**Hand-over after the visit to the ring-fighting team**

The team fights and gives shows with small robots, and has outgrown its kits. It wants a two-legged, servo-driven humanoid fighter that steps, kicks, throws hooks to both sides and gets up by itself from front or back. An operator calls up stored moves by radio. They'd take two a year, each built to order.

**What it has to do**
- Weight: the class limit is 3 kg. They'd like 2.2 kg, because a light robot gets up faster.
- Height standing straight: at most 650 mm. Each foot: at most 100 x 150 mm, with all that is fitted to it.
- Reach: at least 260 mm from the shoulder.
- With the arm stretched ahead, the fist gives or takes a short sideways blow of 12 N.
- The striking end is blunt and soft.
- A bout lasts three minutes of hard moves. The battery is changed between bouts without tools.
- It falls on a hard board ring from its own height, many times an evening.
- Halls at 5 to 35 °C, dry.

**What it has to fit**
- Their balance chargers take three-cell lithium packs, 11.1 V, charged outside the robot.
- For setting up, it runs from their 12 V bench supply, limited to 10 A. Bench and battery must never meet.
- One switch on the body stops every drive, even if the electronics hang.

**Money and service**
- Bought parts and outside work: about 4,000 euros a robot. Two a year won't pay for tooling.
- A broken piece has to be replaced within two days.

**Our side**
We have a lathe, small mills, a wood router, a welding bench, filament and resin printers, a hand brake and an electronics bench. Suppliers nearby do casting, laser cutting, moulding, powder printing, gear cutting, coating, spring winding and circuit boards.

## Design

## What a bout asks of the joints

**1. Load cases.** I reckon with 2.5 kg, or 25 N. Four cases size the drives: the 12 N hook, standing on one leg, a deep squat, and pushing up from the floor.

**2. Seventeen axes.** One waist; shoulder pitch, shoulder roll and elbow in each arm; hip roll, hip pitch, knee, ankle pitch and ankle roll in each leg. Hip yaw would add two servos of about 61 g and their brackets, against a 2.2 kg wish. I leave it out, so turning on the spot means shuffling.

**3. Bought bus servos.** Our own gearboxes can't be paid for by two robots a year. One 43 x 32 mm case pattern in four versions keeps holes, horns and plugs common.

| Axis | Needed, N m | Servo, N m |
|---|---|---|
| Waist | 12 N x 0.293 m = 3.5 | 4.0 stalled |
| Shoulder pitch, half the weight on two straight arms | 6.2 N x 0.29 m = 1.8 | 2.4 stalled |
| Shoulder roll | 12 N x 0.270 m = 3.2 | 2 x 2.4 stalled |
| Elbow | 12 N x 0.170 m = 2.0 | 2.4 stalled |
| Hip roll, on one leg | 1.5 kg at 60 mm and 0.5 kg at 120 mm: 1.5 to 1.6 | 1.8 steady |
| Hip pitch, bent forward | 0.75 kg at about 0.15 m: 1.1 | 1.3 steady |
| Knee, squat on two legs | 1.0 kg at 0.12 m: 1.2 | 1.3 steady |
| Ankle pitch, weight on the toes | 24 N x 0.095 m = 2.3 | 4.0 stalled |
| Ankle roll, on the outer edge | 24 N x 0.06 m = 1.4 | 4.0 stalled |

The hip roll holds its load for as long as a foot is up. The 4.0 N m type gives only 1.3 steadily, so a brushless one goes there. One standard servo can't hold the shoulder roll; two back to back can, and they drive both sides of the fork.

## Legs that fold far enough to get up

**4. Links.** From hip roll to sole: 54, 120, 95, 77 and 25 mm, together 371. To rise from its front, the robot must bring its weight behind its toes. I give the hip pitch 105° forward, set its axis 5 mm ahead, and bevel the hip base for the thigh.

**5. Ankle.** Two servos side by side would be 64 mm wide. Tail to tail, with a 13 mm block between, they stay about 32.5 mm square apart from their plates. The 77 mm between their axes also serves as leg length.

**6. Feet.** A full plate of 80 x 126 mm would be heavier than it needs to be. Open bars, 6 mm wide and 7 high, reach 60 mm outward, where no other foot helps, and 20 mm inward. Rubber trim grips along the inner edge.

## Joints held from one side

**7. Bearings.** All leg joints and elbows have an idler hub opposite the horn. Waist and shoulder pitch have no room for one. A 3.5 N m tilt over the servo's journal, 6 mm long, would be a couple of 580 N. Each therefore gets a flanged ball bearing, 20 x 27 x 4, on a turned sleeve between horn and driven piece. Those horns float 0.3 mm on the spline and carry torque only.

## Plastic where it is bulky, metal where it is slim

**8. Trunk and legs: PETG, filament printed.** Moulding needs a tool for every shape. Powder printing needs no tool, but sends each spare to a supplier. Our own printers serve both the price and the two-day repair. Chest, head and the front wedge of the pelvis are mostly 1.6 mm thick for weight.

**9. Arms: aluminium.** A PETG forearm of the same section would bend some 35 times as far. The two 1.5 mm blades see about 41 MPa at their weakest section, where a notch leaves 8 mm of width: 6 N x 110 mm over 16 mm³ each. Bent pieces are 5052, which takes the 1.5 mm inside radius; flat and turned ones are 6061. The striker is an open printed paddle with rubber round its nose. The rubber ends 170 mm from the elbow: with 30 mm more, the hook would take 12 N x 0.20 m = 2.4 N m and stall the elbow.

**10. Torque into prints.** Friction under a screw head fades as plastic creeps. Holes that carry torque are drilled to 2.05 mm, so M2 screws bear on them. At the waist that is 4.0 N m / (4 x 19.1 mm) = 52 N each, or 9 MPa on 3 mm. Steel dowels do the same at the pedestal, front hip lugs and ankles.

## Fifty-one amps through a small chest

**11. Supply.** All 19 servos stalled draw 51 A. A three-cell pack of 1,300 mAh and 45 C gives 58 A. Two fifths of stall, a hard move, empties it in 1.3 Ah / 20.4 A = 3.8 minutes.

**12. Stop and bench inlet.** The main switch breaks the gate circuit of the power transistors, without the microcontroller. It sits in an 8 mm well, so a fall can't throw it. The bench lead plugs into the controller's only power socket, in place of the pack.

**13. Leads.** Ten three-core feeds, each with a 7 A fuse, serve up to three servos apiece; the busiest takes 6.3 A. Tie mounts hold them beside the joints, with slack loops across. They lie in open notches and grooves, but an ankle has to be parted to change its leads.

## Making

- **Frame, shells, caps, cover, hatch, pelvis, pedestal:** printed, the frame on its front wall so that its load runs along the layers; torque holes drilled afterwards.
- **Hip lugs, foot lugs, ankle plates, twin plates:** printed flat and solid. **Hip bases and cheeks, ankle blocks:** thick walls round the screws.
- **Thigh halves:** printed on their side wall. One shape serves all four places.
- **Shin yokes, feet, strikers:** printed lying down, so that they bend along their layers.
- **Shoulder fork:** 4 mm base and 2 mm cheeks, milled, joined by tenons and M2 screws.
- **Arm plates, arm sides, blades:** laser-cut and bent. Rows of small holes mark the arm plates' bends. **Forearm loops:** 3 mm plate, laser-cut and tapped.
- **Bearing sleeves:** turned. **Housings:** milled, bored H7 and painted.
- **Bought:** servos, horns, idler hubs, bearings, pack, receiver, switch, plugs, trim and fasteners. The four-layer controller comes from a board maker.

## Assembly and service

1. Drill the prints, set inserts and dowels, tap the metal, centre the servos.
2. Fit the frame's three servos, then bearings, housings, pedestal and shoulder bases. Add chest with head, controller, receiver and caps.
3. Screw on the pelvis shell, fit the hip servos and close it.
4. Close each thigh round its servos, slide on the shin yoke, add ankle and foot, build the hip block and hang the leg.
5. Build each arm, and join it to its base with the two fork cheeks.
6. Tie the leads, which were fitted with their servos, and plug them into the controller; fit the back cover.
7. Through the sliding hatch, plug in the switch, battery and balance leads, stow the bench plug and fit the pack. One thumb screw holds the hatch.

## Check against the brief

- **3 kg:** met by estimate, at about 2.5 kg. **2.2 kg:** missed by about 0.3 kg; 19 servos alone weigh 1.2 kg. Saving that much would cost axes or torque, so I ask the team: will 2.5 kg do, though the robot gets up more slowly?
- **Height:** met, about 565 mm of 650, to the plugs behind the head.
- **Foot:** met, 84 x 126 mm with rubber, of 100 x 150.
- **Reach:** met, 270 mm from the shoulder roll axis against 260.
- **12 N hook, arm ahead:** met by calculation at 11.1 V, missed on a nearly empty pack. At the rubber's end, where the blow lands, the elbow needs 12 N x 0.170 m = 2.0 of its 2.4 N m, and the waist 12 N x 0.293 m = 3.5 of its 4.0. At 9.6 V, where the pack is cut off, the waist stalls at about 4.0 x 9.6 / 11.1 = 3.46 N m, short of the 3.52 it needs. It must get the hip roll's 5.5 N m type, which has the same case and still gives 4.8 there. The elbow is left with 2.08 N m against 2.04, so a stronger servo and its feed, or a shorter striker, have to be worked out. With the arm straight out to the side, the waist would need 4.5 N m, at which its present 4.0 N m servo gives way. Up or down, the shoulder yields at 8.2 N. A lasting 12 N at 0.43 m would also tip the robot (5.2 N m against 4.2), so how long a blow it stands has to be worked out, and balance under blows is to be tested.
- **Blunt end:** met; 4 mm of rubber covers the nose.
- **Stepping, kicking, getting up:** to be tested; getting up has only 270 mm of arm to push with. The stance is wide, so the trunk must move over one sole before the other foot lifts.
- **Stored moves by radio:** the receiver is in the model; the controller's program isn't, and must be ready before these tests.
- **Falls:** to be tested.
- **Three minutes:** to be tested; 3.8 if hard moves take two fifths of the stall current, less what the low-voltage cut-off leaves in the pack.
- **Battery change without tools:** met, by a thumb screw, a sliding hatch and two plugs.
- **Charger, bench supply, stop:** met. Cutting the power lets the robot sink, since no servo has a brake.
- **5 to 35 °C:** to be tested at both ends; a cold pack sags and cold PETG is less tough, and servos let go at 60 °C to spare the prints.
- **Two-day repair:** to be tested for prints; laser-cut arm pieces, servos and a controller must be kept in stock.
- **4,000 euros:** not costed. Printing, bought servos of one pattern and the absence of tooling serve it. Quotes are needed before release, for the servos first: at 4,000 / 19 = 210 euros each they would leave nothing for the rest.

design.py (build123d, millimetres) builds the pieces and their assembly, and ends with product, the parts list, where each made piece names the folder of its shop programs. Its other words: bodies: what moves as one, the first standing still; joins: how the copies of a body hold; joints: a tree, each at 0 in the pose drawn; flexible: thin and springy; cables: drawn only; order: each copy with the way it comes from, and how far; show: about six seconds of the product at work; yearly: how many are made in a year; spec: the ratings, loads, sizes and flows of such a product; drives: what moves each axis; tools: tool points with their payload; balances: it walks, flies, swims or balances. Part 1 of 4:

FILE: design.py
"""Servo-driven fighting biped: 17 axes, 19 bus servos, printed trunk and legs, aluminium arms.

The robot faces -y and its left is +x. A limb's pieces are drawn about its joint, hanging along -z.
"""

import functools
import math
from collections import defaultdict

from build123d import *


# ---------------------------------------------------------------- skeleton
LEFT, RIGHT = 1, -1
SIDE_NAME = {LEFT: "left", RIGHT: "right"}
HIP_X = 60  # middle of the pelvis to each hip roll axis
HIP_DROP = 54  # hip roll to hip pitch
HIP_AHEAD = 5  # the hip pitch axis lies forward, so that the thigh folds far enough for getting up
THIGH = 120  # hip pitch to knee
SHIN = 95  # knee to ankle pitch
ANKLE = 77  # ankle pitch to ankle roll
SOLE = 25  # ankle roll to sole
SHOULDER_X, SHOULDER_Z = 79.5, 117.5  # inner face of the shoulder base, on the shoulder pitch axis, from the middle of the hips
SHOULDER_OUT, SHOULDER_DOWN = 26.5, 22.5  # from there to the shoulder roll axis
UPPER_ARM = 100  # shoulder roll to elbow
FOREARM = 113  # elbow to the tips of the blades

# ---------------------------------------------------------------- stance, in degrees from upright
HIP_HEIGHT = 317.5
LEAN = 10
HIP_ROLL = {LEFT: 9.6, RIGHT: 10.3}
HIP_PITCH = {LEFT: 42.2, RIGHT: 40.2}
ARM_PITCH = {LEFT: 14, RIGHT: 6}
ARM_ROLL = {LEFT: 3.6, RIGHT: 10.5}
ELBOW = {LEFT: 0, RIGHT: -8.3}

# Limits from upright, set in the servos; positive is outward, forward or bent
LIMITS = {
    "waist": (-90, 90),
    "shoulder pitch": (-135, 135),
    "shoulder roll": (-10, 150),
    "elbow": (-100, 100),
    "hip roll": (-10, 60),
    "hip pitch": (-45, 105),
    "knee": (0, 120),
    "ankle pitch": (-60, 60),
    "ankle roll": (-35, 35),
}

# ---------------------------------------------------------------- bus servo, horn and idler hub (Kondo KRS-4000 pattern)
SERVO_W, SERVO_HEAD, SERVO_TAIL = 32, 11, 32  # width; from the shaft to each end
SERVO_BEVEL = 8  # the corners beside the shaft
SERVO_H, TALL_H = 32.5, 39.5  # along the shaft; the tall one drives hip pitch and knee
SERVO_PITCH = 27  # square of four M2 holes in each face
SERVO_THREAD = 6  # depth of those holes
NEAR_HOLES = [(-SERVO_PITCH / 2, 0), (SERVO_PITCH / 2, 0)]
FAR_HOLES = [(x, -SERVO_PITCH) for x, _ in NEAR_HOLES]
CASE_HOLES = NEAR_HOLES + FAR_HOLES
GEAR_COVER_SCREWS = [(s * x, y) for s in (1, -1) for x, y in ((8.5, 7), (13, -22))]  # the servo's own, sunk in its front face
JOURNAL_D, JOURNAL_L = 8, 6
SPLINE_D, SPLINE_TEETH, SPLINE_L = 6, 25, 4.25
PIVOT_D, PIVOT_L = 5, 2.4  # on the back, for the idler hub
CENTRE_THREAD = 7.5  # depth of the M3 holes in shaft and pivot
SOCKETS = [(-6, -6), (6, -6)]  # x and z of the two bus sockets in the tail
PLUG_W, PLUG_T, PLUG_L, PLUG_PROUD = 8.4, 3.6, 15, 3.5  # Molex Nano-Fit, three poles at 2.5; what stands out is its grip
PLUG_LATCH = (4.2, 2.5)
HUB_D, HUB_RISE = 20, 4.75  # horn and idler hub: diameter, face above the case
HORN_T, IDLER_T = 4, 4.5
PILOT_D, PILOT_H = 9, 1  # the horn's spigot
HUB_CIRCLE, HUB_HOLES = 14, 8
HUB_FACE, TALL_FACE = SERVO_H / 2 + HUB_RISE, TALL_H / 2 + HUB_RISE
DIAGONAL, SQUARE, LOWER, ALL_EIGHT = (45, 135, 225, 315), (0, 90, 180, 270), (0, 180, 225, 315), range(0, 360, 360 // HUB_HOLES)
LOWER_FIVE, UPPER_FIVE = range(180, 361, 45), range(0, 181, 45)

# ---------------------------------------------------------------- fits and fasteners
WALL, SKIN = 2, 1.6  # printed walls, and those of the shells
PLAY = 0.25  # a side, in printed pockets
M2, M2_5, M3 = 2.4, 2.9, 3.4  # clearance holes in prints and across bends
M2_CLOSE = 2.2  # in flat metal
M2_FIT = 2.05  # drilled in a jig where a print takes a servo's torque: the screws bear on their holes, and need no friction
SNUG = 0.1  # a side, where a printed tongue is pushed into its notch
DOWEL_D, DOWEL_L, DOWEL_HOLE, DOWEL_ROOM = 2.5, 8, 2.55, 0.2  # ISO 2338 pin, its holes, and the room beyond its end
TAP_PILOT, TAP_FREE, TAP_SEAT = 2.3, 3.2, 6.2  # for 2.9 tapping screws: pilot hole, clearance hole, seat of the head
INSERT_D, INSERT_L, INSERT_DEPTH = 4, 4, 6  # M3 heat-set insert, and the depth of its hole
HUB_WAY = HUB_D + 1  # opening that a hub turns in
HUB_BORE, PRINTED_BORE = PILOT_D + 0.2, PILOT_D + 0.4  # seat on the horn's spigot, in metal and in a print
HUB_RECESS, HUB_FLOOR = 19, 4  # sunk seat of the hub screws in thick cheeks, and what is left under it
LEAD_IN = 0.4
SHEET, BEND_R = 1.5, 1.5  # bent aluminium

# ---------------------------------------------------------------- bearing of waist and shoulder pitch, whose servos are held from one side
BEARING_BORE, BEARING_D, BEARING_W = 20, 27, 4  # flanged ball bearing F6704
BEARING_FLANGE, BEARING_FLANGE_T = 28.5, 0.8
INNER_RING_D, OUTER_RING_BORE = 22, 25  # each shoulder touches one ring only
COLLAR_T, SHIM_T, SEAT_OVER, SLEEVE_BORE = 0.7, 0.3, 0.01, 6  # the sleeve's collar; the shim opposite it; its k5 seat; its bore
SLEEVE_L, SLEEVE_EDGE = COLLAR_T + BEARING_W + SHIM_T, 0.3
SLEEVE_RECESS, FLANGE_SEAT = (PILOT_D + 0.05, PILOT_H + 0.2), BEARING_FLANGE + 0.3  # for the horn's spigot, and for the bearing's flange
HORN_FLOAT = 0.3  # these horns have no centre screw and stand off the end of the spline, which so takes up the print's error and carries torque alone
MOUNT_T, MOUNT_SEAT = HUB_RISE + HORN_FLOAT + COLLAR_T, 3  # the wall between servo and bearing, and what is left under the case screws
DRIVEN_RISE = HUB_RISE + HORN_FLOAT + SLEEVE_L  # from the servo's face to the piece that it drives
HOUSING_R, HOUSING_T, HOUSING_EAR = 16, 3, 2.7
HOUSING_SCREWS = [(x, y) for x in (-13.5, 13.5) for y in (-9.5, 9.5)]
SMALL_INSERT_D, SMALL_INSERT_DEPTH = 3, 4.5  # M2 heat-set insert, and the depth of its hole

# ---------------------------------------------------------------- pelvis
PELVIS_W, PELVIS_TOP = 157, 39.5
PELVIS_Y = SERVO_H / 2 + WALL  # front and back faces
PELVIS_DECK = 3
PELVIS_EDGE = [(40, -15), (70, -14, 6), (PELVIS_W / 2, -6, 6), (PELVIS_W / 2, PELVIS_TOP)]
PELVIS_WEDGE = dict(y=-PELVIS_Y, high=(68, PELVIS_TOP), low=PELVIS_EDGE[0], keel=(-50, 24), tip=-24.5)
PELVIS_POSTS = [(-34, 32.5), (34, 32.5)]  # screws of the rear plate
PELVIS_VENTS = {-1: ((-11, 12), (-2, 31)), 1: ((3, 13), (18, 32))}  # y and z of the windows in a hip servo's inner and outer wall
PEDESTAL_R, PEDESTAL_TOP_R = 22.5, 19.5
PEDESTAL_CIRCLE, PEDESTAL_SPIGOT, PEDESTAL_RIM = 33, 25, 1  # the rim blunts the cone's foot
PEDESTAL_DOWELS = [(-PEDESTAL_CIRCLE / 2, 0), (PEDESTAL_CIRCLE / 2, 0)]  # through the deck; they take the waist's torque, 120 N each at stall

# ---------------------------------------------------------------- torso
FRAME_TIERS = [(40, 56, 10), (47.5, 67, 6)]  # half width, underside, corner radius
FRAME_X = SHOULDER_X - HUB_RISE + WALL  # outside of the shoulder bays
FRAME_BAY, FRAME_TOP = SHOULDER_Z - SERVO_HEAD - PLAY - WALL, 152
FRAME_DECK = SHOULDER_Z + SERVO_TAIL + PLAY  # underside of the deck
FRAME_FRONT, FRAME_BACK = -18.5, 16.5  # depth
FRAME_INSIDE = -SERVO_W / 2 - PLAY
FLOOR_T = 3.25
WAIST_Z = FRAME_TIERS[0][1] + FLOOR_T - DRIVEN_RISE  # top of the pedestal
BAY_END = SHOULDER_X - DRIVEN_RISE  # inside of the wall that holds a shoulder servo
BAY_BOLTS = [(-73, 137.5), (73, 137.5)]  # through cover and end wall into the chest: they close each bay to a box
BAY_BOLT_L, BAY_RIB = 40, 7  # their length, and the rib of the end wall round each
LEAD_NOTCH_Z = 88  # where the leg leads leave the frame
SHOULDER_VENTS = [(side * x, 122) for side in (1, -1) for x in (58, 64)]  # slots in the cover
FRAME_WINDOWS = [(0, 121.5, 56, 30), (-8, 80, 34, 26)]  # x, z, width and height, behind the chest
PLUG_WAY = (48.5, 11, 12)  # hole in the deck over the plug of each shoulder servo: x, width and depth
CHEST_WEDGE = dict(y=-22, high=(FRAME_X, 149), low=(58.5, 82), keel=(-76, 124.5), tip=40)
CHEST_TIP = 41  # the keel's point is cut off here
CHEST_SCREWS = [(-22, 143), (22, 143), (-40, 97), (40, 97)]
HEAD, HEAD_H, HEAD_Y = 29.5, 24.5, -17
HEAD_SCREWS = [(-4.5, -9), (4.5, -9)]
CAP_X, CAP_HALF, CAP_H, CAP_WALL = 26.5, 14, 16.5, 2.5  # gabled caps over the shoulder servos
CAP_SCREW_X, CAP_SLOT = 38, (46, 61)
CAP_BOSS = 4  # half width of the gable that takes the screws
CAP_EAVE = 13.3  # the eaves end blunt
NECK_W, NECK_H, NECK_FRONT = 20, 10, 7  # block on the deck behind the head, for the cover's upper screws
LEDGE_Y, LEDGE_H = (5, 7), 11  # rib across the deck behind the head, from cap to cap
NECK_SCREWS, POST_SCREWS = [(x, FRAME_TOP + NECK_H / 2) for x in (-5, 5)], [(-41.5, 73), (41.5, 73)]
COVER_SCREWS = NECK_SCREWS + POST_SCREWS
COVER_POST = (8.5, 10)
HUMP = [(30, 68, 5), (52, 96, 5), (52, 148, 2.5)]  # the battery room in the back cover
HUMP_WALL = 1.5
BATTERY, BATTERY_X, BATTERY_Z = (72, 22, 35), 8, 121.5  # it lies to the left; all its leads leave the right end, where they have 22 to turn in
BATTERY_FOAM, BAY_FOAM = (40, 3.5, 20), (8, 14, 2.7)  # pads behind the pack, and at its end and top, squeezed from 5 and 4 thick: they take up a pack 1.5 over size
HAND_WAY = (-22, 30)  # between the pack's two front stops, where a hand reaches the controller
HATCH_W, HATCH_T, HATCH_FOOT = 93, 2.5, 98  # outside width, thickness and lower edge of the sliding hatch
HATCH_SCREW_Y, HATCH_TAB = 31, 14  # its thumb screw, and the width of the tab under it
HATCH_VENTS = (-40, -33, -26, -19, 37)  # beside the pad; the sounder is heard through them
PACK_Y = FRAME_BACK + WALL + BATTERY[1] / 2
HATCH_Y = PACK_Y + BATTERY[1] / 2 + BATTERY_FOAM[1]  # inside of the hatch
HUMP_BACK = HATCH_Y + HATCH_T
BALANCE_SOCKET, BALANCE_AT = (14.4, 5.8, 10), (-43, 35, 124)  # of the balance extension: size, and its mouth just inside the hatch
BALANCE_WAY = (-35, 10, 14)  # hole for that extension's plug: x, width and height
BENCH_NOSE, BENCH_AT = (13.4, 6.2, 7), (-20, 39.5, 94)  # the bench lead's XT60 is stowed under the pack: its nose, and where its lead leaves
BOARD_W, BOARD_H, BOARD_R, BOARD_T = 68.5, 52, 2, 1.6  # it passes between the shoulder servos' pivots
BOARD_Z, BOARD_LIFT = 121.5, 5
BOARD_PLUGS = {  # height of the socket; width, depth and height of what the plug shows above it; its poles
    "Power plug": (10.1, (15.5, 8.1, 12.9), 2), "Port plug": (7.1, (PLUG_W, PLUG_T, 10.4), 3),
    "Balance plug": (7.1, (12.3, 4.1, 2.7), 4), "Signal plug": (5.7, (7.8, 4.5, 2), 3), "Switch plug": (5.7, (5.8, 4.5, 2), 2),
}
PORT_X, PORT_PITCH, PORT_ROWS = 29.5, 9, ("arm", "shoulder", "hip", "thigh", "ankle")  # a column of servo ports along each side, from the top
BOARD_PORTS = {  # middle of each connector on the board, its turn and its plug
    **{f"{SIDE_NAME[side]} {row}": (-side * PORT_X, PORT_PITCH * (len(PORT_ROWS) // 2 - k), 90 + 90 * side, "Port plug") for side in (LEFT, RIGHT) for k, row in enumerate(PORT_ROWS)},
    "battery": (0, -20.7, 0, "Power plug"), "balance": (-15.2, -3.5, 90, "Balance plug"), "switch": (-15.2, -13.6, 0, "Switch plug"),
    "receiver": (-5, 22, 0, "Signal plug"), "serial": (5, 22, 0, "Signal plug"),
}
POWER_PITCH = 7.2  # XT60
MAIN_FUSE_AT, MAIN_FUSE_PEG = (0, -12.3), 2.4  # its holder has a peg through the board
CORE, BALANCE_CORE, BENCH_CORE, POWER_CORE = 1.4, 1.2, 2.2, 3.5  # over the insulation of 0.5, 0.2, 1.25 and 2.5 mm2
BOARD_HOLES, BOARD_HOLE_D = [(x, y) for x in (-14.5, 14.5) for y in (-21, 21)], 3.5
SWITCH_AT, SWITCH_CUT = (16, 85), (19.4, 13)  # snap-in rocker switch, 21 x 15 series
SWITCH_WELL = (25, 18, 8)  # width, height and depth: the rocker stays 3 below the face that the robot falls on
RECEIVER, RECEIVER_AT = (18, 6, 28), (21, 76)  # beside the waist servo
DECK_NOTCH = (11, 26)  # where the arm leads and the two pigtails leave the frame
ANCHOR, ANCHOR_T = 9.5, 2.5  # tie mount: side and thickness
LEAD_D, LOOM_D = 4.6, 6  # loop of a tie round one or two leads, and round three

# ---------------------------------------------------------------- leg
BASE_TOP, BASE_T = -21.5, 10  # hip base, under the hip roll axis
BASE_SHOULDER = 21.5  # half width of its front
BASE_WINDOW = (32, 23)
BASE_RELIEF = 1.75  # on top of its front corners, which swing under the pelvis's wedge
LUG_T, LUG_R, LUG_TONGUE = 4, 11, 24
LUG_SCREW_Z, LUG_BOSS = -25.5, (17, 13, 1.2)  # the screw in the tongue, and the bevelled boss round it
LUG_DOWELS, LUG_DOWEL_IN = [(-8.5, LUG_SCREW_Z), (8.5, LUG_SCREW_Z)], 2.8  # blind, from behind
CHEEK_T, CHEEK_W, CHEEK_END, CHEEK_TONGUE, CHEEK_SEAT = 7, 28, 11, 12, 1.5
CHEEK_STUDS, STUD_SEAT, STUD_SINK, STUD_DEPTH = [(-10, 3), (10, 3)], 5.9, 2.5, 12.5  # screws down through the base into the cheek's shoulders: across and out; seat; pilot hole
HIP_TIE_Z, HIP_TIE_Y = -36, 4  # it lies level under the base, outside the sweep of the thigh's screw heads
THIGH_X = TALL_H / 2 + WALL
THIGH_END = SERVO_W / 2 + PLAY + WALL  # half depth round the servos
THIGH_SWELL = [(THIGH_END, -22), (22, -69), (21.3, -97), (THIGH_END, -THIGH - 3)]  # front and back
THIGH_TOP = [(14, 13.5), (THIGH_END, 9.5)]  # its corner under the hip base
WINDOW_W, WINDOW_L, WINDOW_Z = 32, 55, -58
LINER_STEPS, LINER_POCKET = [(17.25, 0), (16.5, 9), (15.25, 14)], 7.5  # back of the window's wall: x, and from how far off its middle; width of a pocket
THIGH_PIN = (18.7, -97)
THIGH_TIE_Z = -53
YOKE_R, YOKE_BACK, YOKE_END, YOKE_T = 22, 17, 14.5, 6  # cheeks: in front of the knee, above and behind it, round the ankle; thickness
YOKE_TAPER = (-36, -75)  # the cheeks step in between these heights
YOKE_RAMP = 0.8  # lead-in for the hubs at both ends
YOKE_POCKET, YOKE_SKIN = [(-14, -24, 4), (11, -24, 4), (9, -78, 4), (-14, -78, 4)], 2.5  # inside each cheek behind the web, and what it leaves
WEB_TOP, WEB_T, WEB_ARCH, WEB_FOOT = -22, 8, -81, -92
WEB_FRONT = 1 - YOKE_R  # the cheeks stand a little proud of the web
PLATE_SPAN, PLATE_SCREW, PLATE_BOSS = (24, 41), 35.5, 1.5  # ankle plate, from its servo's shaft
PLATE_PAD = (6.5, 8)  # beside the boss, over each dowel
PLATE_DOWELS, PLATE_DOWEL_IN = [(-12.5, -36), (12.5, -36)], 2.3  # blind, from behind
BLOCK_H, BLOCK_WAY = ANKLE - 2 * SERVO_TAIL, 21  # the opening takes the servos' plugs
TAPE_SPAN, TAPE_T = (-53.5, -65.5), 0.15
BAR, FOOT_H = 6, 7  # bars of feet and strikers: square, but a little higher in the feet
FOOT_X, FOOT_Y, FOOT_SPINE = (-20, 60), (-95, 31), 26
FOOT_EDGE, FOOT_BEVEL = 0.5, 1  # chamfer under the sole, and along the top of every bar
FOOT_LUG_W, FOOT_LUG_T, FOOT_LUG_SINK, FOOT_SCREW_X = 26.6, 7.5, 1, 8
FOOT_SEAT = 2.8  # screw heads sunk in the sole
FOOT_PAD, FOOT_TIES = (-90, 16), (-60, -6)
TRIM_WALL, TRIM_LIP, TRIM_WAIST = 4, 1.5, 1.2  # rubber edge trim: wall, radius of its lips, pinch under a tie
TIE_W, TIE_T = 2.5, 1

# ---------------------------------------------------------------- arm
TWIN_T = 2.5  # each of the two plates between the shoulder roll servos
TWIN_BUSH = 7  # a bush 5 x 7 x 5 passes both, and holds the two servos' pivots in line
TWIN_BOLTS = [(s * x, y) for s in (1, -1) for x, y in ((11, 15.8), (19.5, 1), (19.5, -33))]
TWIN_FACE = TWIN_T + SERVO_H  # from the middle of the arm to each servo's face
FORK_Y = TWIN_FACE + HUB_RISE  # inside of the shoulder fork
FORK_BASE_T, FORK_BASE_Z, FORK_CHEEK_T = 4, (-16, 19.5), 2
FORK_SCREWS = (-13.2, -2.4, 2.4, 13.2)
FORK_THREAD = 6.5  # depth of their holes in the base
FORK_TENONS, FORK_TENON, FORK_RELIEF = (-7.7, 7.7), 4.4, 0.8  # reliefs let the cutter clear the corners
FORK_LEAD_IN = 0.3  # on tenons and spigot seats
FORK_WINDOWS = [[(6.5, 9.3), (6.5, -9.6), (15.6, 1.2)], [(17.2, -1), (9.3, -10.6), (25, -8.6)], [(7.6, -13.9), (17.6, -12.7), (14.2, -20.8)]]
ARM_W, ARM_EAR = 32, 3
ARM_KNEE = -35  # the arm plates turn inward here, at 45 degrees
ARM_STEP = TWIN_FACE - SERVO_H / 2
ARM_SLOPE = ARM_STEP * math.sqrt(2)
ELBOW_X = SERVO_PITCH / 2 / math.sqrt(2)  # the elbow servo lies at 45 degrees, held by two opposite holes
ELBOW_EARS = [(-2 * ELBOW_X, ELBOW_X - UPPER_ARM), (2 * ELBOW_X, ELBOW_X - UPPER_ARM)]
STAY_X, STAY_SLOPE, STAY_Z, STAY_HOLE = 12.3, 5.5, -66, 3.2  # screws into the side plates; their holes take up the error of four bends
CLINCH_HOLE, CLINCH_EDGE = 4.2, 4.8  # M2.5 self-clinching nut: its hole, and the least distance to an edge
# Holes of the arm plate as (x, place, diameter), mirrored in x: z on the upper and lower part, distance down the slope between.
ARM_UPPER_HOLES = [(8.5, -16, 3), (0, -25.5, 3), (SERVO_PITCH / 2, 0, M2_CLOSE), (SERVO_PITCH / 2, -SERVO_PITCH, M2_CLOSE)]
ARM_SLOPE_HOLES = [(0, 13, 19), (STAY_X, STAY_SLOPE, STAY_HOLE), (STAY_X, 21, M2_5)]
ARM_LOWER_HOLES = [(STAY_X, -59.3, M2_5), (5.5, -62, 3), (STAY_X, STAY_Z, STAY_HOLE), (9.5, -71.5, 3), (0, -70.5, 2), (0, -81.7, 12), (11, -84.5, 3), (*ELBOW_EARS[1], M2)]
PERF_D, PERF_PITCH, PERF_COUNT = 1.6, 4.2, 7  # row of holes along each bend
SIDE_X = 18.5  # outside of the side plates
SIDE_FLANGE = SIDE_X - STAY_X + CLINCH_EDGE  # height of their flanges
SIDE_SLOPE, SIDE_LOWER = (STAY_SLOPE - CLINCH_EDGE, STAY_SLOPE + CLINCH_EDGE), (STAY_Z + CLINCH_EDGE, STAY_Z - CLINCH_EDGE)  # where the flanges start and end
SIDE_END, SIDE_DIP, SIDE_HOLE = -80, -37.5, (-63, 18)
BLADE_R, BLADE_TIP, BLADE_TAPER = 10, 1, 6  # hub radius, half width of the tip, slant of the outer edge in degrees
BLADE_FLANGE, BLADE_FLANGE_H = (54, 74), 10.5  # from the tip, along the outer edge
BLADE_SCREWS = [(15.5, 58.5), (15.5, 69.5)]
LOOP_T = 3
LOOP_EDGE = [(31, -17, 42), (55, 4, 30), (55, 32, 25), (33, 56, 25), (33, 75, 1.5)]  # width
LOOP_RIB = (17.5, 25)  # the ribs that the blades stand on
LOOP_SIDE = [(LOOP_RIB[1], -6, 5), (48, 6, 12), (48, 28, 12), (LOOP_RIB[1], 51, 3.5)]
LOOP_MIDDLE = [(LOOP_RIB[0], -9, 13), (LOOP_RIB[0], 48, 8)]
LOOP_UPPER = [(10, 53, 4), (10, 70, 4)]  # between the blades' flanges
LOOP_TIE = 11.5
STRIKER_EDGE = [(17, -53, 24), (52, -20, 16), (63, 20, 160), (54, 77, 3)]  # width; a longer nose would let 12 N stall the elbow
STRIKER_SCREWS = [(-27, 71), (27, 71), (0, -13)]
STRIKER_WEB, STRIKER_SEAT = 1.6, 0.8
STRIKER_PAD_END, STRIKER_TIE = -20, -34


# ================================================================ helpers
def sin(angle):
    return math.sin(math.radians(angle))


def cos(angle):
    return math.cos(math.radians(angle))


def angle_of(opposite, adjacent):
    return math.degrees(math.atan2(opposite, adjacent))


def outline(points):
    """A face through corners (x, y) or (x, y, radius)."""
    with BuildSketch() as shape:
        area = sum(a[0] * b[1] - a[1] * b[0] for a, b in zip(points, [*points[1:], points[0]]))
        Polygon(*[p[:2] for p in points][:: 1 if area > 0 else -1], align=None)
        for p in points:
            if len(p) > 2:
                fillet(shape.vertices().sort_by_distance((*p[:2], 0))[0], p[2])
    return shape.sketch


def both_sides(half):
    """The corners of a right half, bottom to top, followed by their mirror images."""
    return [*half, *[(-p[0], *p[1:]) for p in reversed(half) if p[0]]]


def strip(a, b, width):
    """A bar from a to b."""
    across = (Vector(b) - Vector(a)).normalized().rotate(Axis.Z, 90) * (width / 2)
    return outline([tuple(p)[:2] for p in (Vector(a) - across, Vector(b) - across, Vector(b) + across, Vector(a) + across)])


def front_plane(y):
    """Across the robot at y: sketch x and y are x and z, and its normal points forward."""
    return Plane.XZ.offset(-y)


def side_plane(x):
    """Along the robot at x: sketch x and y are y and z."""
    return Plane.YZ.offset(x)


def bore(plane, spots, diameter, depth, lead_in=0.0):
    """Holes into the part being built, from a plane whose normal points out of it."""
    with Locations(plane), Locations(*spots):
        Cylinder(diameter / 2, depth, align=(Align.CENTER, Align.CENTER, Align.MAX), mode=Mode.SUBTRACT)
        if lead_in:
            Cone(diameter / 2, diameter / 2 + lead_in, lead_in, align=(Align.CENTER, Align.CENTER, Align.MAX), mode=Mode.SUBTRACT)


def block(x, y, z, mode=Mode.ADD):
    """A box between limits, in the part being built."""
    with Locations((sum(x) / 2, sum(y) / 2, sum(z) / 2)):
        Box(abs(x[1] - x[0]), abs(y[1] - y[0]), abs(z[1] - z[0]), mode=mode)


def hub_spots(angles=ALL_EIGHT, diameter=HUB_CIRCLE):
    return [(diameter / 2 * cos(a), diameter / 2 * sin(a)) for a in angles]


def hub_seat(plane, thickness, lead_in=LEAD_IN, seat=PRINTED_BORE, hole=M2_FIT):
    """The pattern of a servo hub through a cheek; the plane is the face that lies on the hub and looks at it."""
    bore(plane, [(0, 0)], seat, thickness, lead_in)
    bore(plane, hub_spots(), hole, thickness)
    if thickness > HUB_FLOOR:
        bore(plane.offset(-HUB_FLOOR), [(0, 0)], HUB_RECESS, thickness - HUB_FLOOR)


def facing(origin, z_dir, x_dir=None):
    return Plane(origin=origin, z_dir=z_dir, x_dir=x_dir)


HUB_SIDE = facing((0, 0, 0), (0, 0, -1), (1, 0, 0))  # lugs and cheeks lie on their hub at z = 0


def wedge_planes(y, high, low, keel, tip):
    """Roof, underside and the two faces of a wedge, looking outward. Its side edges run from high to low at y;
    its keel starts at keel (y, z) and runs down to the height tip."""
    a, b, k = Vector(high[0], y, high[1]), Vector(low[0], y, low[1]), Vector(0, *keel)
    face = (k - a).cross(b - a).normalized()
    point = Vector(0, k.Y - face.Z * (tip - k.Z) / face.Y, tip)
    return [
        facing(k, (0, k.Z - a.Z, a.Y - k.Y), (1, 0, 0)),
        facing(point, (0, b.Z - point.Z, point.Y - b.Y), (1, 0, 0)),
        facing(k, face),
        facing(k, (-face.X, face.Y, face.Z)),
    ]


def wedge(sizes, half, back, inset=0.0):
    """The wedge within a front view, from y = back forward; with inset, the room inside it."""
    with BuildPart() as solid:
        with BuildSketch(front_plane(back)):
            add(outline(both_sides(half)))
        extrude(amount=back - sizes["keel"][0] + 5)
        for plane in wedge_planes(**sizes):
            split(bisect_by=plane.offset(-inset), keep=Keep.BOTTOM)
    return solid.part


def flange(plane, length, height):
    """A right-angled sheet flange. The plane's origin is where the bend starts on the inside of the sheet,
    its x leads out of the sheet, its y is the way the flange stands, and the bend runs along its normal."""
    with BuildSketch(plane) as section:
        add(outline([(-0.3, -SHEET), (BEND_R + SHEET, -SHEET, BEND_R + SHEET), (BEND_R + SHEET, height - SHEET), (BEND_R, height - SHEET), (BEND_R, 0, BEND_R), (-0.3, 0)]))
    extrude(section.sketch, amount=length, dir=plane.z_dir)


# ================================================================ bought parts
def servo_case(height):
    """The shaft points along +z, the tail along -y."""
    profile = outline(both_sides([(SERVO_W / 2, -SERVO_TAIL, 2.5), (SERVO_W / 2, SERVO_HEAD - SERVO_BEVEL, 4), (SERVO_W / 2 - SERVO_BEVEL, SERVO_HEAD, 4)]))
    top, back = Plane.XY.offset(height / 2), facing((0, 0, -height / 2), (0, 0, -1), (-1, 0, 0))
    with BuildPart() as case:
        extrude(profile, amount=height / 2, both=True)
        for seam in (height / 2 - 8.5, 12 - height / 2):  # gear cover, middle case and back cover
            with BuildSketch(Plane.XY.offset(seam)):
                add(profile)
                offset(amount=-0.25, mode=Mode.SUBTRACT)
            extrude(amount=0.4, mode=Mode.SUBTRACT)
        with Locations(back):
            Cylinder(PIVOT_D / 2, PIVOT_L, align=(Align.CENTER, Align.CENTER, Align.MIN))
        bore(back.offset(PIVOT_L), [(0, 0)], 3, CENTRE_THREAD)
        bore(top, [(0, 0)], JOURNAL_D + 0.06, JOURNAL_L + 0.05)
        for face in (top, back):
            bore(face, CASE_HOLES, 2, SERVO_THREAD)
        bore(top, GEAR_COVER_SCREWS, 3.4, 0.8)
        with BuildSketch(top.offset(-0.8)):
            with Locations(*GEAR_COVER_SCREWS):
                Circle(1.5)
                Rectangle(1.7, 0.4, mode=Mode.SUBTRACT)
                Rectangle(0.4, 1.7, mode=Mode.SUBTRACT)
        extrude(amount=0.6)
        with Locations(*[(s * SERVO_W / 2, -22 - 1.7 * k, 7.7 - height / 2) for s in (1, -1) for k in range(5)]):  # vents
            Box(1.4, 0.8, 6, mode=Mode.SUBTRACT)
        with Locations((0, SERVO_HEAD, 1.9)):  # field for the rating plate
            Box(7, 0.4, height - 23, mode=Mode.SUBTRACT)
        for x, z in SOCKETS:
            with Locations(facing((x, -SERVO_TAIL - PLUG_PROUD, z), (0, -1, 0), (1, 0, 0))):
                add(make_bus_plug(), mode=Mode.SUBTRACT)
    return case.part


def make_servo_case():
    return servo_case(SERVO_H)


def make_tall_servo_case():
    return servo_case(TALL_H)


def spline(diameter):
    radii = (diameter / 2, diameter / 2 - 0.3)
    return outline([(radii[k % 2] * cos(k * 180 / SPLINE_TEETH), radii[k % 2] * sin(k * 180 / SPLINE_TEETH)) for k in range(2 * SPLINE_TEETH)])


@functools.cache
def make_servo_output():
    """Like horn and idler hub, it has its origin in the hub's outer face."""
    with BuildPart() as output:
        with BuildSketch(Plane.XY.offset(-HUB_RISE)):
            Circle(JOURNAL_D / 2)
        extrude(amount=-JOURNAL_L)
        with BuildSketch(Plane.XY.offset(-HUB_RISE)):
            add(spline(SPLINE_D))
        extrude(amount=SPLINE_L)
        bore(Plane.XY.offset(SPLINE_L - HUB_RISE), [(0, 0)], 3, CENTRE_THREAD)
    return output.part


def make_horn():
    with BuildPart() as horn:
        Cylinder(HUB_D / 2, HORN_T, align=(Align.CENTER, Align.CENTER, Align.MAX))
        Cylinder(PILOT_D / 2, PILOT_H, align=(Align.CENTER, Align.CENTER, Align.MIN))
        chamfer(horn.edges().group_by(Axis.Z)[-1], 0.3)
        with BuildSketch(Plane.XY.offset(-HUB_RISE)):
            add(spline(SPLINE_D + 0.02))
        extrude(amount=SPLINE_L, mode=Mode.SUBTRACT)
        bore(Plane.XY.offset(PILOT_H), [(0, 0)], 3.2, HORN_T)
        bore(Plane.XY, hub_spots(), 2, HORN_T)
    return horn.part


def make_idler_hub():
    with BuildPart() as idler:
        Cylinder(HUB_D / 2, IDLER_T, align=(Align.CENTER, Align.CENTER, Align.MAX))
        chamfer(idler.edges().group_by(Axis.Z)[-1], LEAD_IN)
        bore(Plane.XY, [(0, 0)], PIVOT_D + 0.06, IDLER_T)
        bore(Plane.XY, [(0, 0)], 7.6, HUB_RISE - PIVOT_L + 0.1)
        bore(Plane.XY, hub_spots(), 2, IDLER_T)
    return idler.part


def make_bus_plug():
    """The lead leaves from z = 0 toward +z; the latch keys it in its socket."""
    with BuildPart() as plug:
        with BuildSketch():
            Rectangle(PLUG_W, PLUG_T)
            with Locations((0, (PLUG_T + PLUG_LATCH[1]) / 2)):
                Rectangle(*PLUG_LATCH)
        extrude(amount=-PLUG_L)
    return plug.part


def cross_screw(d, length, head_d, head_h, rim, point):
    """A domed, cross-recessed screw; rim is the height of the head's side, point the length of the tip's taper."""
    tip = d * (0.1 if point > d / 2 else 0.38)
    with BuildPart() as screw:
        with BuildSketch(Plane.XZ):
            with BuildLine():
                Polyline((head_d * 0.29, head_h), (0, head_h), (0, -length), (tip, -length), (d / 2, point - length), (d / 2, 0), (head_d / 2, 0), (head_d / 2, rim))
                RadiusArc((head_d / 2, rim), (head_d * 0.29, head_h), -head_d / 2)
            make_face()
        revolve(axis=Axis.Z)
        with BuildSketch(Plane.XY.offset(head_h)):
            Rectangle(head_d * 0.52, d * 0.22)
            Rectangle(d * 0.22, head_d * 0.52)
        extrude(amount=-head_h * 0.65, mode=Mode.SUBTRACT)
    return screw.part


def make_pan_screw(d, length):
    head_d, head_h = {2: (4, 1.6), 2.5: (5, 2.1), 3: (5.6, 2.4)}[d]  # ISO 7045
    return cross_screw(d, length, head_d, head_h, 0.45 * head_h, 0.12 * d)


def make_tapping_screw(length):
    return cross_screw(2.9, length, 5.5, 2.4, 1.3, 2.3)


def make_centre_screw():
    return cross_screw(3, 6, 6.9, 1.9, 0.6, 0.36)


def make_truss_screw():
    return cross_screw(2.5, 5, 6, 1.5, 0.4, 0.3)


def make_small_head_screw(length):
    return cross_screw(2, length, 3, 0.6, 0.25, 0.24)


def make_bay_bolt():
    return cross_screw(3, BAY_BOLT_L, 6, 2.4, 1.1, 0.36)


def make_drive_pin():
    """A set screw M2 x 6, ISO 4026."""
    with BuildPart() as screw:
        Cylinder(1, 6, align=(Align.CENTER, Align.CENTER, Align.MAX))
        chamfer(screw.edges().group_by(Axis.Z)[0], 0.24)
        with BuildSketch():
            RegularPolygon(0.45, 6, major_radius=False)
        extrude(amount=-2.3, mode=Mode.SUBTRACT)
    return screw.part


def make_thumb_screw():
    """M3 x 6, DIN 464."""
    with BuildPart() as screw:
        with Locations((0, 0, 7.5)):
            Cylinder(6, 2.5, align=(Align.CENTER, Align.CENTER, Align.MAX))
        chamfer(screw.edges().filter_by(GeomType.CIRCLE), 0.3)
        with Locations((0, 0, 6.25)), PolarLocations(6, 34):  # knurl
            Box(0.6, 0.6, 2.5, rotation=(0, 0, 45), mode=Mode.SUBTRACT)
        Cylinder(3, 5, align=(Align.CENTER, Align.CENTER, Align.MIN))
        Cylinder(1.5, 6, align=(Align.CENTER, Align.CENTER, Align.MAX))
        chamfer(screw.edges().group_by(Axis.Z)[0], 0.3)
    return screw.part


def make_dowel():
    with BuildPart() as dowel:
        Cylinder(DOWEL_D / 2, DOWEL_L, align=(Align.CENTER, Align.CENTER, Align.MIN))
        chamfer(dowel.edges().filter_by(GeomType.CIRCLE), 0.25)
    return dowel.part


def make_pivot_bush():
    with BuildPart() as bush:
        Cylinder(TWIN_BUSH / 2, 2 * TWIN_T, align=(Align.CENTER, Align.CENTER, Align.MIN))
        bore(Plane.XY.offset(2 * TWIN_T), [(0, 0)], PIVOT_D, 2 * TWIN_T)
        chamfer(bush.edges().filter_by(GeomType.CIRCLE), 0.2)
    return bush.part


def make_lock_nut():
    with BuildPart() as nut:
        with BuildSketch():
            RegularPolygon(2, 6, major_radius=False)
            Circle(1, mode=Mode.SUBTRACT)
        extrude(amount=1.6)
        with Locations((0, 0, 1.6)):  # nylon collar
            Cone(1.9, 1.6, 0.6, align=(Align.CENTER, Align.CENTER, Align.MIN))
        bore(Plane.XY.offset(2.2), [(0, 0)], 2, 0.6)
    return nut.part


def make_clinch_nut():
    with BuildPart() as nut:
        Cylinder(3.15, 1.5, align=(Align.CENTER, Align.CENTER, Align.MIN))
        Cylinder(CLINCH_HOLE / 2, 0.9, align=(Align.CENTER, Align.CENTER, Align.MAX))
        bore(Plane.XY.offset(1.5), [(0, 0)], 2.5, 2.4)
    return nut.part


def make_insert(d, outside):
    with BuildPart() as insert:
        Cylinder(outside / 2, INSERT_L, align=(Align.CENTER, Align.CENTER, Align.MAX))
        bore(Plane.XY, [(0, 0)], d, INSERT_L)
    return insert.part


def make_bearing_inner():
    with BuildPart() as ring:
        Cylinder(INNER_RING_D / 2, BEARING_W, align=(Align.CENTER, Align.CENTER, Align.MIN))
        bore(Plane.XY.offset(BEARING_W), [(0, 0)], BEARING_BORE, BEARING_W)
        chamfer(ring.edges().filter_by(GeomType.CIRCLE).group_by(SortBy.RADIUS)[0], 0.2)
    return ring.part


def make_bearing_outer():
    """With balls and shields; the flange lies on z = 0."""
    with BuildPart() as ring:
        Cylinder(BEARING_D / 2, BEARING_W, align=(Align.CENTER, Align.CENTER, Align.MIN))
        chamfer(ring.edges().group_by(Axis.Z)[-1], 0.2)
        Cylinder(BEARING_FLANGE / 2, BEARING_FLANGE_T, align=(Align.CENTER, Align.CENTER, Align.MIN))
        for face in (Plane.XY.offset(BEARING_W), facing((0, 0, 0), (0, 0, -1))):
            bore(face, [(0, 0)], OUTER_RING_BORE, 0.3)
        bore(Plane.XY.offset(BEARING_W), [(0, 0)], INNER_RING_D + 0.1, BEARING_W)
    return ring.part


def make_bearing_shim():
    with BuildPart() as shim:
        Cylinder(INNER_RING_D / 2, SHIM_T, align=(Align.CENTER, Align.CENTER, Align.MIN))
        bore(Plane.XY.offset(SHIM_T), [(0, 0)], BEARING_BORE + 0.1, SHIM_T)
    return shim.part


def cable_tie(bundle, head):
    """A tie drawn tight round the outline bundle, with its head at (x, y, angle)."""
    with BuildPart() as tie:
        with BuildSketch():
            add(bundle)
            offset(amount=TIE_T)
        extrude(amount=TIE_W / 2, both=True)
        with Locations(Location((*head[:2], 0), head[2])):
            Box(3.6, 4.6, 4.6, align=(Align.MIN, Align.CENTER, Align.CENTER))
            with Locations((3.6, 0, 0)):
                Box(2, 1.4, TIE_W, mode=Mode.SUBTRACT)
        extrude(bundle, amount=3, both=True, mode=Mode.SUBTRACT)
    return tie.part


def thigh_depth(z):
    """Half the depth of the thigh at a height."""
    return min((thigh_swell() @ (k / 400) for k in range(401)), key=lambda p: abs(p.Y - z)).X


def make_thigh_tie():
    half = thigh_depth(THIGH_TIE_Z - TIE_W / 2)
    inner = WINDOW_W / 2 * math.sqrt(1 - ((THIGH_TIE_Z + TIE_W / 2 - WINDOW_Z) / (WINDOW_L / 2)) ** 2)
    return cable_tie(outline([(inner, -half), (THIGH_X, -half, 0.6), (THIGH_X, half, 0.6), (inner, half)]), (inner, 0, 180))


def make_hip_tie():
    """Round the inner hip cheek, which lies from x = 0 to CHEEK_T, and the two leads on its outer face."""
    half, lead = CHEEK_W / 2, CHEEK_T + LEAD_D
    bundle = [(0, -half), (CHEEK_T, -half), (lead, HIP_TIE_Y - LEAD_D / 2, 2), (lead, HIP_TIE_Y + LEAD_D / 2, 2), (CHEEK_T, half), (0, half)]
    return cable_tie(outline(bundle), (CHEEK_T + 1, -half + 4, -14))


def make_lead_anchor(loop):
    """A self-adhesive mount on z = 0, with its tie round leads that run along x."""
    height = ANCHOR_T + loop / 2
    with BuildPart() as anchor:
        with BuildSketch():
            RectangleRounded(ANCHOR, ANCHOR, 1)
        extrude(amount=ANCHOR_T)
        with BuildSketch(Plane.YZ):
            with Locations((0, height)):
                Circle(loop / 2 + TIE_T)
                with Locations((loop / 2 + 1.5, 0)):
                    Rectangle(2.5, 3.6)
        extrude(amount=TIE_W / 2, both=True)
        bore(side_plane(ANCHOR / 2), [(0, height)], loop, ANCHOR)
    return anchor.part


def make_grommet():
    """The panel lies from z = 0 to -SHEET."""
    with BuildPart() as grommet:
        with Locations((0, 0, 1), (0, 0, -SHEET - 1)):
            Cylinder(11.5, 2)
        fillet(grommet.edges(), 0.8)
        Cylinder(SIDE_HOLE[1] / 2, SHEET, align=(Align.CENTER, Align.CENTER, Align.MAX))
        bore(Plane.XY.offset(2), [(0, 0)], 14, SHEET + 4)
    return grommet.part


def keyed(width, depth):
    """The section of a plug that fits one way round."""
    return outline(both_sides([(width / 2, -depth / 2), (width / 2, depth / 2 - 1), (width / 2 - 1, depth / 2)]))


def make_board_plug(kind):
    _, (width, depth, height), poles = BOARD_PLUGS[kind]
    with BuildPart() as plug:
        with BuildSketch():
            add(keyed(width, depth))
            if kind == "Power plug":
                with GridLocations(POWER_PITCH, 0, poles, 1):
                    Circle(POWER_CORE / 2 + 0.3, mode=Mode.SUBTRACT)
            else:
                SlotOverall(CORE * poles + 0.6, CORE + 0.4, mode=Mode.SUBTRACT)
        extrude(amount=height)
    return plug.part


def make_bench_plug():
    """An XT60 like the pack's, with its contacts sunk in its nose; the lead leaves from z = 0."""
    width, depth, height = BOARD_PLUGS["Power plug"][1]
    with BuildPart() as plug:
        with BuildSketch():
            add(keyed(width, depth))
        extrude(amount=-height)
        with BuildSketch(Plane.XY.offset(-height)):
            add(keyed(*BENCH_NOSE[:2]))
            with GridLocations(POWER_PITCH, 0, 2, 1):
                Circle(POWER_CORE / 2, mode=Mode.SUBTRACT)
        extrude(amount=-BENCH_NOSE[2])
    return plug.part


def make_balance_socket():
    """Its mouth is at z = 0, and its lead leaves the other end."""
    width, depth, length = BALANCE_SOCKET
    with BuildPart() as socket:
        with BuildSketch():
            Rectangle(width, depth)
        extrude(amount=-length)
        with BuildSketch():
            Rectangle(width - 3.4, depth - 2)
        extrude(amount=-BOARD_PLUGS["Balance plug"][0] + 1, mode=Mode.SUBTRACT)
    return socket.part


def make_forearm_tie():
    """Round a rib of the loop and the blade that stands on it; y leads out through the loop."""
    blade = -2 * BLADE_TIP - (LOOP_TIE + TIE_W / 2) * 0.19
    bundle = [(LOOP_RIB[0], LOOP_T), (LOOP_RIB[0], 0), (HUB_FACE, blade), (HUB_FACE + SHEET, blade), (LOOP_RIB[1], 0), (LOOP_RIB[1], LOOP_T)]
    return cable_tie(outline(bundle), (LOOP_RIB[1], 0.2, 0))


def trim_section(height, pinch=0.0):
    """Outside of the edge trim; the bar of this height that it covers lies from x = 0 to BAR, about y = 0."""
    out, high = pinch - TRIM_WALL, height / 2 + TRIM_WALL - pinch
    return outline([(out, -high, 5 - pinch), (BAR, -high, TRIM_LIP), (BAR, high, TRIM_LIP), (out, high, 5 - pinch)])


def make_pad_tie(height):
    return cable_tie(trim_section(height, TRIM_WAIST), (BAR, 0, 0))


def pinch_trim(plane, height):
    """The waist that a tie draws into the trim being built."""
    with BuildSketch(plane) as waist:
        Rectangle(3 * BAR, 3 * BAR)
        add(trim_section(height, TRIM_WAIST), mode=Mode.SUBTRACT)
    extrude(waist.sketch, amount=TIE_W, both=True, mode=Mode.SUBTRACT)


def make_foot_pad():
    """Edge trim along z, for the inner bar of a foot."""
    half = (FOOT_PAD[1] - FOOT_PAD[0]) / 2
    with BuildPart() as pad:
        extrude(trim_section(FOOT_H), amount=half, both=True)
        for y in FOOT_TIES:
            pinch_trim(Plane.XY.offset(y - sum(FOOT_PAD) / 2), FOOT_H)
        block((0, 2 * BAR), (-FOOT_H / 2, FOOT_H / 2), (-half, half), Mode.SUBTRACT)
    return pad.part


def striker_tie_plane(side):
    """Across the striker's rim where the pad is tied; x leads inward."""
    a, b = (Vector(side * p[0], p[1], BAR / 2) for p in STRIKER_EDGE[:2])
    along = (b - a).normalized()
    return facing(a + along * ((STRIKER_TIE - a.Y) / along.Y), along, along.rotate(Axis.Z, side * 90))


def make_striker_pad():
    """Edge trim bent round the striker's nose, in the striker's coordinates."""
    edge = outline(both_sides(STRIKER_EDGE))
    with BuildPart() as pad:
        with BuildSketch(Plane.XY.offset(-TRIM_WALL)):
            add(offset(edge, TRIM_WALL, mode=Mode.PRIVATE))
        extrude(amount=BAR + 2 * TRIM_WALL)
        fillet(pad.edges().group_by(Axis.Z)[0] + pad.edges().group_by(Axis.Z)[-1], 5)
        with BuildSketch():
            add(edge)
            offset(amount=-BAR)
        extrude(amount=3 * BAR, both=True, mode=Mode.SUBTRACT)
        split(bisect_by=facing((0, STRIKER_PAD_END, 0), (0, 1, 0)), keep=Keep.BOTTOM)
        for side in (1, -1):
            pinch_trim(striker_tie_plane(side), BAR)
        extrude(edge, amount=BAR, mode=Mode.SUBTRACT)
    return pad.part


def make_ankle_tape():
    with BuildPart() as tape:
        with BuildSketch(Plane.XY.offset(TAPE_SPAN[1])):
            RectangleRounded(SERVO_W + 2 * TAPE_T, SERVO_H + 2 * TAPE_T, TAPE_T)
            Rectangle(SERVO_W, SERVO_H, mode=Mode.SUBTRACT)
        extrude(amount=TAPE_SPAN[0] - TAPE_SPAN[1])
    return tape.part


def make_battery():
    with BuildPart() as battery:
        Box(*BATTERY)
        fillet(battery.edges().filter_by(Axis.X), 3)
    return battery.part


def make_battery_foam():
    with BuildPart() as foam:
        Box(*BATTERY_FOAM)
    return foam.part

def make_bay_foam():
    """Stuck on at z = 0."""
    with BuildPart() as foam:
        Box(*BAY_FOAM, align=(Align.CENTER, Align.CENTER, Align.MIN))
    return foam.part


def make_receiver():
    with BuildPart() as receiver:
        Box(*RECEIVER)
        fillet(receiver.edges().filter_by(Axis.Y), 2)
    return receiver.part


def make_switch_housing():
    """The rim seats on the panel at z = 0."""
    length, width = SWITCH_CUT
    with BuildPart() as housing:
        with BuildSketch():
            RectangleRounded(21, 15, 1)
        extrude(amount=2)
        block((0.15 - length / 2, length / 2 - 0.15), (0.15 - width / 2, width / 2 - 0.15), (-12.5, 0))
        with BuildSketch(Plane.XZ):  # snap wedges
            Polygon((length / 2 - 0.2, -WALL), (length / 2 + 0.5, -WALL), (length / 2 - 0.2, -8), align=None)
            mirror(about=Plane.YZ)
        extrude(amount=2.8, both=True)
        block((-8.45, 8.45), (-5.65, 5.65), (-4.6, 2), Mode.SUBTRACT)
        with Locations(Location((0, 0, 1), (90, 0, 0))):
            Cylinder(0.65, width - 0.8, mode=Mode.SUBTRACT)
        with Locations((0, 0, -16.25), (7, 0, -16.25)):  # 4.8 mm push-on tabs
            Box(0.8, 4.8, 7.5)
    return housing.part


def make_switch_rocker():
    with BuildPart() as rocker:
        with BuildSketch(Plane.XZ.shift_origin((0, 0, 1))):
            Circle(8.3)
            Polygon((0, 1.3), (8.3, 1.3), (8.3, -3), (-8.3, -0.6), (-8.3, 4.2), align=None, mode=Mode.INTERSECT)
        extrude(amount=5.5, both=True)
        with Locations(Location((0, 0, 1), (90, 0, 0))):
            Cylinder(0.6, SWITCH_CUT[1] - 0.9)
    return rocker.part


def make_charge_socket():
    """Two-pole latching socket for the bench supply, which can't reach the pack; its leads enter at z = 0."""
    with BuildPart() as socket:
        block((-5, 5), (-4, 4), (0, 12))
        block((-6.5, 6.5), (-4.8, 4.8), (12, 22))
        block((-2, 2), (-6.3, -4.8), (13, 18))  # catch
        with BuildSketch(Plane.XY.offset(22)):
            with GridLocations(5.6, 0, 2, 1):
                Rectangle(4.6, 6)
        extrude(amount=-9, mode=Mode.SUBTRACT)
    return socket.part


def make_serial_plug():
    """Three-pole servo-type socket for the programming lead, which enters at z = 0."""
    with BuildPart() as plug:
        block((-4, 4), (-1.4, 1.4), (0, 6))
        block((-5.3, 5.3), (-2, 2), (6, 22))
        block((-4.1, 4.1), (-1.4, 1.4), (14, 22), Mode.SUBTRACT)
    return plug.part


# ================================================================ pelvis
def hip_servo_holes(side):
    """The three holes of a hip roll servo that the wedge leaves free: x and z."""
    return [(side * (HIP_X + x), -y) for x, y in CASE_HOLES if x > 0 or y == 0]


def make_pelvis_shell():
    back, inside = SERVO_H / 2, PELVIS_TOP - PELVIS_DECK
    bay = (HIP_X - SERVO_W / 2 - PLAY, HIP_X + SERVO_W / 2 + PLAY)
    reach, hollow = [(PELVIS_W / 2, -40), (PELVIS_W / 2, PELVIS_TOP)], bay[0] - WALL - 4
    with BuildPart() as shell:
        with BuildSketch(front_plane(back)):
            add(outline(both_sides(PELVIS_EDGE)))
        extrude(amount=back + PELVIS_Y)
        add(wedge(PELVIS_WEDGE, reach, -PELVIS_Y))
        fillet([e for e in shell.edges() if e.bounding_box().min.Y < -PELVIS_Y - 20 and abs(e.center().X) < 0.01], 1.5)
        block((WALL - bay[0], bay[0] - WALL), (-back, back), (-40, inside), Mode.SUBTRACT)
        add(wedge(PELVIS_WEDGE, [(hollow, -12), (hollow, inside - 2)], -back, SKIN), mode=Mode.SUBTRACT)
        add(wedge(PELVIS_WEDGE, [(0, -18), (hollow - 12, -12), (hollow, -12), (hollow, 0), (HIP_X - 4, inside - 2)], -PELVIS_Y, SKIN), mode=Mode.SUBTRACT)  # and in front of the servos' wall
        for side in (1, -1):
            block((side * bay[0], side * bay[1]), (-back, back), (-40, inside), Mode.SUBTRACT)
            block((side * (HIP_X - 11), side * (HIP_X + 11)), (1, back), (inside, PELVIS_TOP), Mode.SUBTRACT)  # way to the bus sockets
            block((side * 30, side * bay[0]), (-back, back), (-40, -8), Mode.SUBTRACT)  # room for the hip base
            for way, window in PELVIS_VENTS.items():
                block((side * HIP_X, side * (HIP_X + way * (SERVO_W / 2 + 2 * WALL))), *window, Mode.SUBTRACT)
            bore(front_plane(-PELVIS_Y), [(side * HIP_X, 0)], HUB_WAY, WALL)
            bore(front_plane(-PELVIS_Y), hip_servo_holes(side), M2_FIT, WALL)
            bore(front_plane(-PELVIS_Y - 5), hip_servo_holes(side), 4.6, 5)
        for x, z in PELVIS_POSTS:
            block((x - 4, x + 4), (back - 14, back), (z - 4, inside))
        bore(facing((0, back, 0), (0, 1, 0), (-1, 0, 0)), PELVIS_POSTS, TAP_PILOT, 10)
        bore(Plane.XY.offset(PELVIS_TOP), [(0, 0)], PEDESTAL_SPIGOT + 2 * PLAY, PELVIS_DECK, LEAD_IN)
        bore(Plane.XY.offset(PELVIS_TOP), hub_spots(DIAGONAL, PEDESTAL_CIRCLE), TAP_FREE, PELVIS_DECK)
        bore(Plane.XY.offset(PELVIS_TOP), PEDESTAL_DOWELS, DOWEL_HOLE, PELVIS_DECK, 0.3)
    return shell.part


def make_pelvis_plate():
    """Closes the pelvis from behind"""
    with BuildPart() as plate:
        with BuildSketch(front_plane(PELVIS_Y)):
            add(outline(both_sides(PELVIS_EDGE)))
            with Locations((0, 11)):
                RectangleRounded(64, 34, 6, mode=Mode.SUBTRACT)
            with Locations((-HIP_X, 22), (HIP_X, 22)):
                RectangleRounded(17, 14, 4, mode=Mode.SUBTRACT)
        extrude(amount=WALL)
        face = front_plane(SERVO_H / 2)
        bore(face, [(-HIP_X, 0), (HIP_X, 0)], HUB_WAY, WALL)
        bore(face, hip_servo_holes(1) + hip_servo_holes(-1), M2_FIT, WALL)
        bore(face, PELVIS_POSTS, TAP_FREE, WALL)
    return plate.part


def make_waist_pedestal():
    top = Plane.XY.offset(WAIST_Z)
    underside = facing((0, 0, PELVIS_TOP), (0, 0, -1), (1, 0, 0))
    spigot = PELVIS_TOP - WALL
    with BuildPart() as pedestal:
        with BuildSketch(Plane.XZ):
            Polygon((0, WAIST_Z), (0, WAIST_Z - LUG_T), (HUB_WAY / 2, WAIST_Z - LUG_T), (HUB_WAY / 2, spigot), (PEDESTAL_SPIGOT / 2 - LEAD_IN, spigot),
                    (PEDESTAL_SPIGOT / 2, spigot + LEAD_IN), (PEDESTAL_SPIGOT / 2, PELVIS_TOP), (PEDESTAL_R, PELVIS_TOP), (PEDESTAL_R, PELVIS_TOP + PEDESTAL_RIM),
                    (PEDESTAL_TOP_R, WAIST_Z), align=None)
        revolve(axis=Axis.Z)
        hub_seat(top, LUG_T)
        bore(underside, hub_spots(DIAGONAL, PEDESTAL_CIRCLE), TAP_PILOT, 7.5)
        bore(underside, PEDESTAL_DOWELS, DOWEL_HOLE, DOWEL_L - PELVIS_DECK, 0.3)
    return pedestal.part


def make_bearing_sleeve():
    """Lies on the horn at z = 0, and repeats its spigot for the driven piece; the hub screws clamp the bearing's inner ring between collar and shim"""
    seat, pilot, top = (BEARING_BORE + SEAT_OVER) / 2, PILOT_D / 2, SLEEVE_L + PILOT_H
    with BuildPart() as sleeve:
        with BuildSketch(Plane.XZ):
            Polygon((0, 0), (INNER_RING_D / 2, 0), (INNER_RING_D / 2, COLLAR_T), (seat, COLLAR_T), (seat, SLEEVE_L - SLEEVE_EDGE), (seat - SLEEVE_EDGE, SLEEVE_L),
                    (pilot, SLEEVE_L), (pilot, top - SLEEVE_EDGE), (pilot - SLEEVE_EDGE, top), (0, top), align=None)
        revolve(axis=Axis.Z)
        bore(Plane.XY.offset(top), [(0, 0)], SLEEVE_BORE, top)
        bore(HUB_SIDE, [(0, 0)], *SLEEVE_RECESS, SLEEVE_EDGE)
        bore(Plane.XY.offset(SLEEVE_L), hub_spots(), M2_FIT, SLEEVE_L)
    return sleeve.part


def housing_outline(ear=HOUSING_EAR):
    x, y = HOUSING_SCREWS[-1]
    with BuildSketch() as housing:
        RectangleRounded(2 * (x + ear), 2 * (y + ear), ear)
        Circle(HOUSING_R)
        fillet([v for v in housing.vertices() if abs(math.hypot(v.X, v.Y) - HOUSING_R) < 0.01], 2)
    return housing.sketch


def make_bearing_housing():
    """Lies on the frame at z = 0 and clamps the bearing's flange to it. It centres itself on the bearing before its screws are tightened.
    A tilt of 3.5 N m, of some 6.5 that the bearing takes at rest, pulls on each screw with 92 N and leaves the servo's shaft free"""
    with BuildPart() as housing:
        extrude(housing_outline(), amount=HOUSING_T)
        bore(HUB_SIDE, [(0, 0)], FLANGE_SEAT, BEARING_FLANGE_T)
        bore(HUB_SIDE, [(0, 0)], BEARING_D, HOUSING_T)
        bore(HUB_SIDE, HOUSING_SCREWS, M2_CLOSE, HOUSING_T)
    return housing.part


# ================================================================ torso
CAP_SLOPE = angle_of(CAP_H, CAP_HALF)


def cap_screw_plane(way):
    """Where a cap's screw bears, on the front (-1) or back (1) slope."""
    normal = Vector(0, way * sin(CAP_SLOPE), cos(CAP_SLOPE))
    return facing(Vector(CAP_SCREW_X, way * CAP_HALF * 0.68, FRAME_TOP + CAP_H * 0.32) - normal * 0.5, normal, (1, 0, 0))


def gable(inset=0.0):
    half = CAP_HALF - inset / sin(CAP_SLOPE)
    return outline([(-half, FRAME_TOP), (half, FRAME_TOP), (0, FRAME_TOP + half * CAP_H / CAP_HALF)])


def frame_outline(inset=0.0):
    (x1, z1, _), (x2, z2, _) = FRAME_TIERS
    top = FRAME_DECK if inset else FRAME_TOP
    floor = z1 + FLOOR_T if inset else z1
    steps = [(x1, z2), (x2, z2), (x2, FRAME_BAY), (FRAME_X, FRAME_BAY)]
    return both_sides([(x1 - inset, floor), *[(x - inset, z + inset) for x, z in steps], (FRAME_X - inset, top)])


def mount_planes():
    """The outside of the three walls that hold a servo by its front face, each on its shaft; the servo's tail lies toward -y."""
    waist = facing((0, 0, WAIST_Z + DRIVEN_RISE - MOUNT_T), (0, 0, -1), (0, 1, 0))
    return [waist, *[facing((side * (BAY_END + MOUNT_T), 0, SHOULDER_Z), (side, 0, 0), (0, -side, 0)) for side in (1, -1)]]


def servo_mount(plane):
    """A boss that carries the bearing outside and the servo inside."""
    with BuildSketch(plane) as boss:
        add(housing_outline(SMALL_INSERT_D))
    extrude(boss.sketch, amount=-MOUNT_T)
    bore(plane, [(0, 0)], HUB_WAY, MOUNT_T)
    bore(plane, [(0, 0)], OUTER_RING_BORE, MOUNT_T - MOUNT_SEAT)
    bore(plane, CASE_HOLES, M2_FIT, MOUNT_T)
    bore(plane, CASE_HOLES, 4.5, MOUNT_T - MOUNT_SEAT)
    bore(plane, HOUSING_SCREWS, SMALL_INSERT_D, SMALL_INSERT_DEPTH)
